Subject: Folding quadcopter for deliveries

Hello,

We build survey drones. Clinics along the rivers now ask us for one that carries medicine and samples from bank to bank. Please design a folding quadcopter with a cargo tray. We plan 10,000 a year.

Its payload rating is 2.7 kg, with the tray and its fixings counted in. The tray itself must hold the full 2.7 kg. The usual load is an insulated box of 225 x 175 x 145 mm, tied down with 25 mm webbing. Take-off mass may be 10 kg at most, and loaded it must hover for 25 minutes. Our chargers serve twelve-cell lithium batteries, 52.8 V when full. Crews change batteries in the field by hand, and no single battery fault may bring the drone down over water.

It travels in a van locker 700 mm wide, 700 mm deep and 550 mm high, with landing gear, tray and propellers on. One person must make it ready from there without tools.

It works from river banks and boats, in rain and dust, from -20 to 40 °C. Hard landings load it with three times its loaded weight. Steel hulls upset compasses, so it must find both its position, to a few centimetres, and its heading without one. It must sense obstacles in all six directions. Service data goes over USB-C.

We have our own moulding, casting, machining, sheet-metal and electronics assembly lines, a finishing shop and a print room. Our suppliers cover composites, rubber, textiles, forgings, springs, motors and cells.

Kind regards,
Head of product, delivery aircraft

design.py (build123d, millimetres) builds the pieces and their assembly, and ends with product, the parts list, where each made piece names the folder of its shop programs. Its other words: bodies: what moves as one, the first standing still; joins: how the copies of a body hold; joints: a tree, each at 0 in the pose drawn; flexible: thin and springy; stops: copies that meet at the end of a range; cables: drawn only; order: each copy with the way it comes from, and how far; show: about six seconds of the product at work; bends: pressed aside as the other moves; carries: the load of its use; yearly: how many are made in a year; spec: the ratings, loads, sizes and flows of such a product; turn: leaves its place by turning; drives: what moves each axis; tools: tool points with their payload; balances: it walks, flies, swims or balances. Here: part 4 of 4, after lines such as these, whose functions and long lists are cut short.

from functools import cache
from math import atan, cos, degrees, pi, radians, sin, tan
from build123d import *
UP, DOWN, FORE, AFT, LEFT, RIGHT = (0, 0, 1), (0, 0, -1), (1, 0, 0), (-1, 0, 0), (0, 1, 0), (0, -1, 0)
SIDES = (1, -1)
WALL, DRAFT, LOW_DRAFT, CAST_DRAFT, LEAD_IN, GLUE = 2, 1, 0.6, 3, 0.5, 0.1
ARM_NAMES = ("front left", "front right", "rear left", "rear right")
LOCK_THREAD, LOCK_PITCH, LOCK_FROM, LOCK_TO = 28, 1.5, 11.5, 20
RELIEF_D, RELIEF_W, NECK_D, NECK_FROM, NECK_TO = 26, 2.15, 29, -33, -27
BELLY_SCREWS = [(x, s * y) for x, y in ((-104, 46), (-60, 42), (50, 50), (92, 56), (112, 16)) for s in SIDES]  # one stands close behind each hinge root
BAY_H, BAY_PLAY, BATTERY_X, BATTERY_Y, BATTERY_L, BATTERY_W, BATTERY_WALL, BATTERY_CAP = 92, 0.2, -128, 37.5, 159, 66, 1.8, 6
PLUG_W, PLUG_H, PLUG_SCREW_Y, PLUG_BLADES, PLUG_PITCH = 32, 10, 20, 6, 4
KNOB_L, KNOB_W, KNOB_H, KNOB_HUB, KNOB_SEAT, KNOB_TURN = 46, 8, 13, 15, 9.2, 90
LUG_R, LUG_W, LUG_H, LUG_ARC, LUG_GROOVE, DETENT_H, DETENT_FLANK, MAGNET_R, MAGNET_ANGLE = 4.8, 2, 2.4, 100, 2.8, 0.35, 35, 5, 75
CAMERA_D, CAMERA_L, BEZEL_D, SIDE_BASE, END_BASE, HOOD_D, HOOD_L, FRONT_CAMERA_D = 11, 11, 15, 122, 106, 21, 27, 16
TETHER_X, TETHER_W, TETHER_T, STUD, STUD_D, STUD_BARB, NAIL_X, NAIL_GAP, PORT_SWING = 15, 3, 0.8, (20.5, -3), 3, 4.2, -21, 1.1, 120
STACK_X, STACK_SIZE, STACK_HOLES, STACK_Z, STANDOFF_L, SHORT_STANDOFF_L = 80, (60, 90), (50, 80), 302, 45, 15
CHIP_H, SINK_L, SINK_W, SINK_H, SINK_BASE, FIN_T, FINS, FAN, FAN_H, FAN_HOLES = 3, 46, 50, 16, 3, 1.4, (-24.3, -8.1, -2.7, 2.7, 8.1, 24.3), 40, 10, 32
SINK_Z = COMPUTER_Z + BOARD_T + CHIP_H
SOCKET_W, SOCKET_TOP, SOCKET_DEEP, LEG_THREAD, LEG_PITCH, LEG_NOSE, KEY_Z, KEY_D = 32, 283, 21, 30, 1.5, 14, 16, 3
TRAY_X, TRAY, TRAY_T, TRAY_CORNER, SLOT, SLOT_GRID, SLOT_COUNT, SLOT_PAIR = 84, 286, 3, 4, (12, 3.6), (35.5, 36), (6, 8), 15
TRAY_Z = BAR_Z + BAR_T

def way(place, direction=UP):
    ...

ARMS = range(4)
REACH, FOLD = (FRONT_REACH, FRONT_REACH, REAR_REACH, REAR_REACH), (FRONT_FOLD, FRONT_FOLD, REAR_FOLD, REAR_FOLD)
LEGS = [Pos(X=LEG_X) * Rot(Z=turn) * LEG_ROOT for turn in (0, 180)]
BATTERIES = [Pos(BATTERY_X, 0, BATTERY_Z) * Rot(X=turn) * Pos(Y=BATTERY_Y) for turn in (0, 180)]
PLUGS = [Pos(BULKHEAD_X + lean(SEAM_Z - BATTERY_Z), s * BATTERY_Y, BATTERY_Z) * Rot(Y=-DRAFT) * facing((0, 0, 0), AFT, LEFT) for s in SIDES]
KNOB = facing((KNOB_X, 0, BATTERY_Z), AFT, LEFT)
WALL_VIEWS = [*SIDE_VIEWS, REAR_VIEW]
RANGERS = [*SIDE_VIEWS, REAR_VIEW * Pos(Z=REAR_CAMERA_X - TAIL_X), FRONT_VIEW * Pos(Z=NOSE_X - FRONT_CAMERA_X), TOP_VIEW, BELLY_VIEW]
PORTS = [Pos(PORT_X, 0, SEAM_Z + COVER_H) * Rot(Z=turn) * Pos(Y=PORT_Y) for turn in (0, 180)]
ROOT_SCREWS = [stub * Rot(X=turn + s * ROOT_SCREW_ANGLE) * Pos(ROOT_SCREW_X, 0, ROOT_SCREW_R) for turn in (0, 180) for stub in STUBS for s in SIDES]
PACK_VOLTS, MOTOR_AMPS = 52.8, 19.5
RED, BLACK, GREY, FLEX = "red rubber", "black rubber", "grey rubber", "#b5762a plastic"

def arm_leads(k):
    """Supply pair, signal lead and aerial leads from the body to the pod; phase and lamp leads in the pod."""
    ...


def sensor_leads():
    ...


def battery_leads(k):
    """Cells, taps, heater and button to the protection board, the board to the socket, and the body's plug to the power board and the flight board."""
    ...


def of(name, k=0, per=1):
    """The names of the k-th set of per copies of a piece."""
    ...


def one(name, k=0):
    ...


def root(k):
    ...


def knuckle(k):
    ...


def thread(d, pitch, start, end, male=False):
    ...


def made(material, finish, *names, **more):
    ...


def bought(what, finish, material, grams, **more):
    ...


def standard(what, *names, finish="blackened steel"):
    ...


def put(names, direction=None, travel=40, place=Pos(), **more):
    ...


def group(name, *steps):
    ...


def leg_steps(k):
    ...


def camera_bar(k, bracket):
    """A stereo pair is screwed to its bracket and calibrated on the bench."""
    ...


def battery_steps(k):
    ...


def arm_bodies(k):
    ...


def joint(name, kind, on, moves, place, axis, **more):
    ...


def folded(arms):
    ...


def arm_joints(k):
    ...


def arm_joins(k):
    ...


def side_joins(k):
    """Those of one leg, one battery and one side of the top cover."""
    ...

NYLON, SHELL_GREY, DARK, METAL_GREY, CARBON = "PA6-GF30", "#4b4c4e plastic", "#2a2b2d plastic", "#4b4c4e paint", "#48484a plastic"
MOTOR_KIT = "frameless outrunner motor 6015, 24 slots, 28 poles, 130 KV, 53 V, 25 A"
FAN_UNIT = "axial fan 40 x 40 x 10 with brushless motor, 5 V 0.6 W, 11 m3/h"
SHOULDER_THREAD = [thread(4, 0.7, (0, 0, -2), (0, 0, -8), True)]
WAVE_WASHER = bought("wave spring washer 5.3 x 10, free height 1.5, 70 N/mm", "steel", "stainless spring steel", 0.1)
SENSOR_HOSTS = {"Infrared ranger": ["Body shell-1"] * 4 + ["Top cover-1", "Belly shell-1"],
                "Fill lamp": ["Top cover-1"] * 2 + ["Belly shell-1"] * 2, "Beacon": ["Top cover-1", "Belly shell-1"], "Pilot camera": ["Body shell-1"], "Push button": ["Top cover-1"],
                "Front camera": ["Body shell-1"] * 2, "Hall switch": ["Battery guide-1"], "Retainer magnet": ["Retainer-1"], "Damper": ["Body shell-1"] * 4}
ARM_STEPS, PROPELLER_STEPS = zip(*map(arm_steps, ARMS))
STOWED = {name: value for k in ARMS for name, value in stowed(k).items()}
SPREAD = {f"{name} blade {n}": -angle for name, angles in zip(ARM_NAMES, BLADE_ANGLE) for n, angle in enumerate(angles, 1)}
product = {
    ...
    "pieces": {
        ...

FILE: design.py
        **made("aluminium A380", METAL_GREY, "Front arm end", "Rear arm end", threads=[thread(LOCK_THREAD, LOCK_PITCH, (LOCK_TO, 0, 0), (LOCK_FROM + RELIEF_W, 0, 0), True)]),
        **made("aluminium A380", METAL_GREY, "Leg socket", threads=[thread(LEG_THREAD, LEG_PITCH, (0, 0, -LEG_NOSE), (0, 0, -3), True)]),
        **made("aluminium A380", METAL_GREY, "Front hinge root", "Rear hinge root", "Motor base"),
        **made("aluminium A380", "#2a2b2d paint", "Motor bell", "Propeller hub"),
        **made("stainless steel 420", "stainless steel", "Motor shaft"),
        **made("phenolic laminate", "#404443 plastic", "Tray"),
        **made("FR4", "green plastic", "Power board", "Flight board", "Battery board", "Motor board"),  # all are lacquered against damp after their test
        **standard("TAPPING 2.9x13", "Belly screw", "Guide screw"),
        **standard("TAPPING 2.9x9.5", "Nose screw"),
        **standard("TAPPING 2.2x9.5", "Cover screw"),
        **standard("TAPPING 2.2x6.5", "Bracket screw", "Flight board screw", "Battery board screw", "RTK screw"),
        # Machine screws go in with medium threadlocker, which no join names
        **standard("ISO7045 M2x5", "Camera screw"),
        **standard("ISO7045 M2x6", "Plug screw", "Motor board screw", "Root pad screw"),
        **standard("ISO7380 M3x8", "Stack screw", "Tray screw", "Root screw"),
        **standard("ISO7380 M3x10", "Sink screw", "Fence screw"),
        **standard("ISO7380 M3x16", "Fan screw"),
        **standard("ISO10642 M4x20", "Socket screw"),
        **standard("ISO4762 M3x10", "Saddle screw", "Hub screw"),
        **standard("ISO4762 M3x35", "Pod screw"),
        **standard("ISO10511 M3", "Fence nut"),
        **standard("DIN6799 6", "Shaft clip"),
        **standard("ORING 27x2", "Collar O-ring", finish=BLACK),
        **standard("ORING 28x2", "Sleeve O-ring", finish=BLACK),
        **standard("NYLON M5", "Blade washer", finish="white plastic"),
        **standard("INSERT M4x8", "Retainer insert", finish="brass"),
        **standard("INSERT M3x6", "Stack insert", finish="brass"),
        **standard("ISO2338 4x20", "Hinge pin", finish="stainless steel"),
        **standard("ISO2338 3x30", "Socket pin", "Pod pin", finish="stainless steel"),
        **standard("MAGNET 3x2", "Retainer magnet", finish="nickel"),
        **standard("BEARING 688", "Bearing outer ring", "Bearing inner ring", finish="steel"),
        "Retainer screw": bought("shoulder screw 5 x 10, M4, 12.9", "blackened steel", "alloy steel 12.9", 4, threads=SHOULDER_THREAD),
        "Blade screw": bought("shoulder screw 5 x 12, M4, 12.9", "blackened steel", "alloy steel 12.9", 4.3, threads=SHOULDER_THREAD),
        "Clocking pin": bought("slotted spring pin ISO 8752 3 x 4, stainless", "steel", "stainless spring steel", 0.15),
        "Pod sleeve": bought("flanged compression limiter for M3, 4 x 3.2 x 28, stainless", "blackened steel", "stainless steel", 1.1),
        "Retainer spring washer": {**WAVE_WASHER, "flexible": True},
        "Blade spring washer": WAVE_WASHER,
        "Hinge bush": bought("wrapped composite bush 4 x 5.5 x 4", "bronze", "steel, bronze and PTFE", 0.3),
        "Hinge spring": bought("disc spring DIN 2093 A, 8 x 4.2 x 0.4, 210 N", "steel", "stainless spring steel", 0.11, flexible=True),
        "Shaft shim": bought("shim ring 8 x 10 x 2, stainless", "steel", "stainless steel", 0.4),
        "Bearing spacer": bought("bearing spacer sleeve 14 x 16 x 13", "aluminium", "aluminium", 1.1),
        "Inner bearing spacer": bought("bearing spacer sleeve 8 x 10 x 13, matched in length to the outer one", "aluminium", "aluminium", 1),
        **{name: bought(f"hexagon standoff M3 x {length}, male and female, aluminium", "aluminium", "aluminium", grams,
                        threads=[thread(3, 0.5, (0, 0, 0), (0, 0, -6), True), thread(3, 0.5, (0, 0, length), (0, 0, length - 8))])
           for name, length, grams in (("Standoff", STANDOFF_L, 3), ("Short standoff", SHORT_STANDOFF_L, 1))},
        "Stator": bought(MOTOR_KIT, "copper", "copper on silicon steel", 155),
        "Magnet ring": bought(MOTOR_KIT, "steel", "steel and NdFeB", 51),
        "Front arm tube": bought("roll-wrapped carbon tube 24 x 22 x 264, drilled", CARBON, "carbon fibre", 30),
        "Rear arm tube": bought("roll-wrapped carbon tube 24 x 22 x 228, drilled", CARBON, "carbon fibre", 25),
        "Strut": bought("roll-wrapped carbon tube 24 x 22 x 270, slotted and drilled", "#353433 plastic", "carbon fibre", 30),
        "Skid": bought("roll-wrapped carbon tube 20 x 18 x 328", "#353433 plastic", "carbon fibre", 30),
        "Cell stack": bought("12 lithium polymer pouch cells in series, 46.2 V, 5935 mAh, with thermistor, heater foil and its 72 C thermal fuse", "aluminium", "lithium polymer", 1170),
        "Battery socket": bought("blade battery connector, 6 poles, 60 A, socket", "black plastic", "PBT and copper", 7),
        "Battery plug": bought("blade battery connector, 6 poles, 60 A, panel plug with guide pins, floating 0.8", "black plastic", "PBT and copper", 10,
                               threads=[thread(2, 0.4, (s * PLUG_SCREW_Y, 0, -WALL), (s * PLUG_SCREW_Y, 0, -WALL - 5)) for s in SIDES]),
        "Push button": bought("sealed push button switch 9 mm, 50 mA, with a ring of four indicators", "light grey plastic", "PC", 1),
        "Vision camera": bought("global shutter camera module 11 mm with sealing ring, 3.3 V 0.2 W", "#101216 plastic", "glass and plastic", 2,
                                threads=[thread(2, 0.4, (0, 0, -CAMERA_L), (0, 0, 4.5 - CAMERA_L))]),
        "Front camera": bought("global shutter camera module 16 mm, 3.3 V 0.2 W", "#101216 plastic", "glass and plastic", 4),
        "Pilot camera": bought("wide-angle camera module 18 mm, 145 degrees, 3.3 V 0.6 W", "#101216 plastic", "glass and plastic", 9),
        "Infrared ranger": bought("infrared time-of-flight sensor module, 8 m, 3.3 V 0.1 W", "#1c1014 plastic", "PC", 2),
        "Fill lamp": bought("LED lamp module with lens 21 mm, 5 V 1 W", "#e4e8ea plastic", "PC", 3),
        "Beacon": bought("LED strobe module with lens 18 mm, 5 V 1 W", "#f0f3f4 plastic", "PC", 4),
        "Front arm lamp": bought("LED position lamp, red, 12 V 0.3 W", "#d8505a plastic", "PC", 1.5),
        "Rear arm lamp": bought("LED status lamp, smoked lens, 12 V 0.3 W", "#3c4240 plastic", "PC", 1.5),
        "Front link antenna": bought("printed dipole antenna 2.4 and 5.8 GHz, 70 mm", "green plastic", "FR4", 2),
        "Rear link antenna": bought("printed monopole antenna 2.4 and 5.8 GHz, 24 mm", "green plastic", "FR4", 1),
        "RTK antenna": bought("stacked GNSS patch antenna L1 and L2, 43 mm", "#d9c9a3 plastic", "ceramic", 22),
        "RTK receiver": bought("dual-antenna RTK GNSS receiver module, 5 V 1.5 W", "green plastic", "FR4", 28),
        "Vision computer": bought("vision and radio computer module with supplies for its sensors, 12 V 14 W", "green plastic", "FR4", 48),
        "Inertial unit": bought("redundant inertial sensor module with barometers and compasses, 5 V 0.5 W", "aluminium", "aluminium", 24),
        "Damper": bought("self-adhesive rubber vibration damper 7 x 5", "blue rubber", "rubber", 0.2),
        "Thermal pad": bought("thermal gap pad 8 x 20 x 1, high conductivity", "blue rubber", "silicone", 0.5),
        "Hall switch": bought("Hall switch, flat case, 3.3 V, omnipolar, on at 3 mT, off at 2", "black plastic", "epoxy", 0.1),
        "USB socket": bought("sealed USB-C panel socket", "steel", "steel and plastic", 2),
        "Fan frame": bought(FAN_UNIT, "black plastic", "PBT", 10),
        "Fan rotor": bought(FAN_UNIT, "black plastic", "PBT", 4),
        "Long strap": bought("hook-and-loop strap, polyester webbing 25 x 1000", "#2f62c4 fabric", "fabric", 21, flexible=True),
        "Cross strap": bought("hook-and-loop strap, polyester webbing 25 x 1000", "#3b7ad0 fabric", "fabric", 21, flexible=True),
        "Grommet": bought("oval rubber grommet for a slot 16 x 5", BLACK, "rubber", 0.3),
    },
    "bodies": {
        "frame": [],
        **{name: members for k in ARMS for name, members in arm_bodies(k).items()},
        **{f"{side} battery": [*[one(piece, k) for piece in ("Battery case", "Battery cap", "Cell stack", "Battery socket", "Battery board")], one("Push button", k + 1),
                               *of("Cell pad", k, 2), *of("Cell bed", k, 4), *of("Cell side pad", k, 2), *of("Battery board screw", k, 2)] for k, side in enumerate(("left", "right"))},
        "retainer": ["Retainer-1", "Retainer magnet-1"],
        "fan": ["Fan rotor-1"],
        "left port cap": ["Port cap-1"],
        "right port cap": ["Port cap-2"],
    },
    "joins": [
        *[join for k in ARMS for join in arm_joins(k)],
        *[join for k in range(2) for join in side_joins(k)],
        *[[one(piece, k), host, "glue"] for piece, hosts in SENSOR_HOSTS.items() for k, host in enumerate(hosts)],
        *[[damper, "Inertial unit-1", "glue"] for damper in of("Damper", 0, 4)],
        *[[copy, "Top cover-1", "glue"] for copy in ("Cover gasket-1", "Grille mesh-1")],
        *[[insert, "Body shell-1", "press"] for insert in of("Stack insert", 0, 4)],  # knurled, and pressed in hot
        ["Retainer insert-1", "Battery guide-1", "press"],  # likewise
        ["Cross strap-1", "Long strap-1", "sew"],  # box-stitched where they cross under the tray
    ],
    "joints": [
        *[j for k in ARMS for j in arm_joints(k)],
        joint("retainer", "turn-slide", "frame", "retainer", KNOB, UP, range={"turn": [0, KNOB_TURN], "slide": [0, DETENT_H]}, after={"retainer.slide": DETENT_H},
              holds_by=["Retainer spring washer-1", "Retainer-1"]),
        *[joint(f"{side} battery", "slide", "frame", f"{side} battery", pack, AFT, range=[0, BATTERY_L + 20], after={"retainer.turn": KNOB_TURN}, comes_out=True) for side, pack in zip(("left", "right"), BATTERIES)],
        *[joint(f"{side} port cap", "hinge", "frame", f"{side} port cap", PORTS[k] * Pos(TETHER_X, 0, 3), LEFT, range=[0, PORT_SWING], flexes=one("Port cap", k))
          for k, side in enumerate(("left", "right"))],
        joint("fan", "hinge", "frame", "fan", Pos(STACK_X, 0, SINK_Z + SINK_H + FAN_H / 2), UP),
    ],
    "stops": [
        *[{"joint": f"{ARM_NAMES[k]} fold", "at": at, "between": [knuckle(k), root(k)]} for k in ARMS for at in (0, FOLD[k])],
        *[{"joint": "retainer.turn", "at": at, "between": ["Retainer-1", "Battery guide-1"]} for at in (0, KNOB_TURN)],
    ],
    "bends": [["Retainer spring washer-1", "Retainer-1"]],
    "drives": [
        # 130 KV gives 0.073 N m an ampere: 13.3 A rated, 19.5 A peak, 5000 rpm
        *[{"joint": f"{ARM_NAMES[k]} rotor", "by": [one("Stator", k), one("Magnet ring", k)], "rated": 0.97, "peak": 1.42, "speed": 30000} for k in ARMS],
        {"joint": "fan", "by": ["Fan frame-1", "Fan rotor-1"], "rated": 0.001, "peak": 0.002, "speed": 36000},
    ],
    "tools": [{"on": "Tray-1", "at": [TRAY_X, 0, TRAY_Z + TRAY_T], "payload_kg": 2.7}],
    "carries": [{"on": ["Tray-1"], "newtons": 27}],
    # Pack rail, 52.8 V at most, 78 A peak: two 12-cell packs, each through the 60 A fuse and the switches of its battery board, its socket and plug, an XT60 and an electronic diode (100 V, 80 A) on the power board.
    # The diodes keep each pack from feeding the other and take no braking current, so the rotors coast. While a pack is more than 0.5 V below the other, the motors stay locked.
    # When a pack drops out in flight, the flight board caps each motor at 14 A, so that the other pack's fuse holds.
    # Each motor, 19.5 A peak: a 30 A fuse, an XT30 and a 16 AWG pair from the power board to its motor board, and three phase leads. No encoder or brake: back-EMF sensing, and electric braking switched off.
    # An arm's leads are soldered to its motor board on the bench, and plugged in from below through the cable window before the belly goes on.
    # Each motor board limits its current by a shunt and its heat by a thermistor, makes 12 V for its gates and its arm lamp, and stops when the throttle pulses on the grey lead stop.
    # 5 V, 1.4 of 3.5 A: a converter for the flight board alone (inertial unit, top lamps and beacon, a fused port; at 3.3 V four rangers and the Hall switch).
    # 12 V, 2.1 of 5 A: a second converter for the vision computer, which supplies cameras, front and belly rangers, belly lamps and beacon, fan and RTK receiver.
    # Each pack's button switches that pack and shows its charge; the plug's two middle poles report it to the flight board, which arms only with both packs on and the retainer locked.
    # The aircraft has no stop button: a stick command stops the motors. The top button wakes the flight board.
    "cables": [*[c for k in ARMS for c in arm_leads(k)], *battery_leads(0), *battery_leads(1), *sensor_leads()],
    "order": [
        put("Centre frame-1"),
        group("guide", put("Battery guide-1"), put("Retainer insert-1", AFT), put("Hall switch-1", LEFT)),
        put("@guide", UP), put(of("Guide screw", 0, 3), DOWN), put("Leg crossbar-1", DOWN),
        *[step for k in range(2) for step in (group(f"socket {k + 1}", put(one("Leg socket", k)), put(one("Socket pin", k), FORE), put(one("Collar O-ring", k), DOWN, 20, LEGS[k])),
                                              put(f"@socket {k + 1}", DOWN), put(of("Socket screw", k, 2), UP))],
        *[step for steps in ARM_STEPS for step in steps],
        group("shell", put("Body shell-1"), put(of("Stack insert", 0, 4), UP, 130), put(of("Battery plug", 0, 2), path=[[16, 0, 0], [0, 0, 90]]), put(of("Plug screw", 0, 4), UP, 12, PLUGS[0]),
              *[put(one("Infrared ranger", k), path=[list(way(RANGERS[k], (0, 0, -6))), [0, 0, 40]]) for k in range(4)],
              put(["Pilot camera-1", *of("Front camera", 0, 2)], FORE)),
        put("@shell", UP, 110), put(of("Nose screw", 0, 6), UP, 130), put(of("Guide screw", 1, 3), UP),
        *[step for k, bracket in enumerate([*of("Side camera bracket", 0, 2), "End camera bracket-1"])
          for step in (camera_bar(k, bracket), put(f"@camera bar {k + 1}", path=[list(way(WALL_VIEWS[k], (0, 0, -CAMERA_L))), [0, 0, 40]]))],
        put(of("Bracket screw", 0, 6), UP),
        *[put(names, UP, 120) for names in ("Power board-1", of("Standoff", 0, 4), "RTK receiver-1", of("Short standoff", 0, 4))],

        group("computer", put("Vision computer-1"), put("Heat sink-1", UP), put(of("Sink screw", 0, 4), DOWN), put(["Fan frame-1", "Fan rotor-1"], UP), put("Fan duct-1", UP), put(of("Fan screw", 0, 4), UP)),
        *[put(names, UP, 60) for names in ("@computer", of("Stack screw", 0, 4), "Flight board-1", of("Flight board screw", 0, 4), of("Damper", 0, 4), "Inertial unit-1")],
        camera_bar(4, "End camera bracket-3"),
        group("belly", put("Belly shell-1"), put([*of("Fill lamp", 1, 2), "Beacon-2", "Infrared ranger-6"], UP), put("@camera bar 5", UP), put(of("Bracket screw", 4, 2), UP)),
        put("@belly", DOWN), put(of("Belly screw", 0, len(BELLY_SCREWS)), DOWN), *[put(one("Root screw", n), UP, 12, ROOT_SCREWS[n]) for n in range(8, 16)],
        camera_bar(3, "End camera bracket-2"),
        group("cover", put("Top cover-1"), put([*of("Fill lamp", 0, 2), "Beacon-1", "Infrared ranger-5", "Push button-1", *of("USB socket", 0, 2), *of("Intake mesh", 0, 2), "Grille mesh-1", "Cover gasket-1"], DOWN),
              put(of("Air filter", 0, 2), DOWN), put("@camera bar 4", DOWN), put(of("Bracket screw", 3, 2), DOWN), put(of("Port cap", 0, 2), UP)),
        put("@cover", UP), put(of("Cover screw", 0, 8), UP),
        *leg_steps(0), *leg_steps(1), *battery_steps(0), *battery_steps(1),
        group("retainer", put("Retainer-1"), put("Retainer magnet-1", FORE)),
        put("@retainer", AFT), put("Retainer spring washer-1", AFT), put("Retainer screw-1", AFT),
        put(of("Tray rail", 0, 2), UP, 20), put(of("Saddle", 0, 4), DOWN), put(of("Saddle screw", 0, 8), DOWN),
        put("Tray-1", path=[[0, 0, 5], [TRAY, 0, 0]]), put("Long strap-1", in_place="threaded"), put("Cross strap-1", in_place="threaded"),
        put(of("Tray screw", 0, 8), UP, 20), put(of("Fence", 0, 4), UP, 20), put(of("Fence screw", 0, 8), UP, 30), put(of("Fence nut", 0, 6), DOWN, 15),
        *[step for steps in PROPELLER_STEPS for step in steps],
    ],
    "show": [
        {"move": {"retainer.slide": DETENT_H}, "seconds": 0.1},
        {"move": {**STOWED, "retainer.turn": KNOB_TURN}, "seconds": 0.7},
        {"move": {**folded((0, 1)), "right battery": 110}, "seconds": 0.6},
        {"move": folded((2, 3)), "seconds": 0.6},
        {"move": dict.fromkeys(folded((2, 3)), 0), "seconds": 0.6},
        {"move": dict.fromkeys([*folded((0, 1)), "right battery"], 0), "seconds": 0.6},
        {"move": {**dict.fromkeys(STOWED, 0), **SPREAD, "retainer.turn": 0}, "seconds": 0.7},
        {"move": {"retainer.slide": 0}, "seconds": 0.1},
        {"light": True, "seconds": 0.2},
        {"move": {**{f"{name} rotor": 2160 for name in ARM_NAMES}, "fan": 2880}, "seconds": 3, "steady": True},
    ],
    "spec": {"grams": 7000 + 500, "volts": PACK_VOLTS, "size": [None, None, 430]},
}
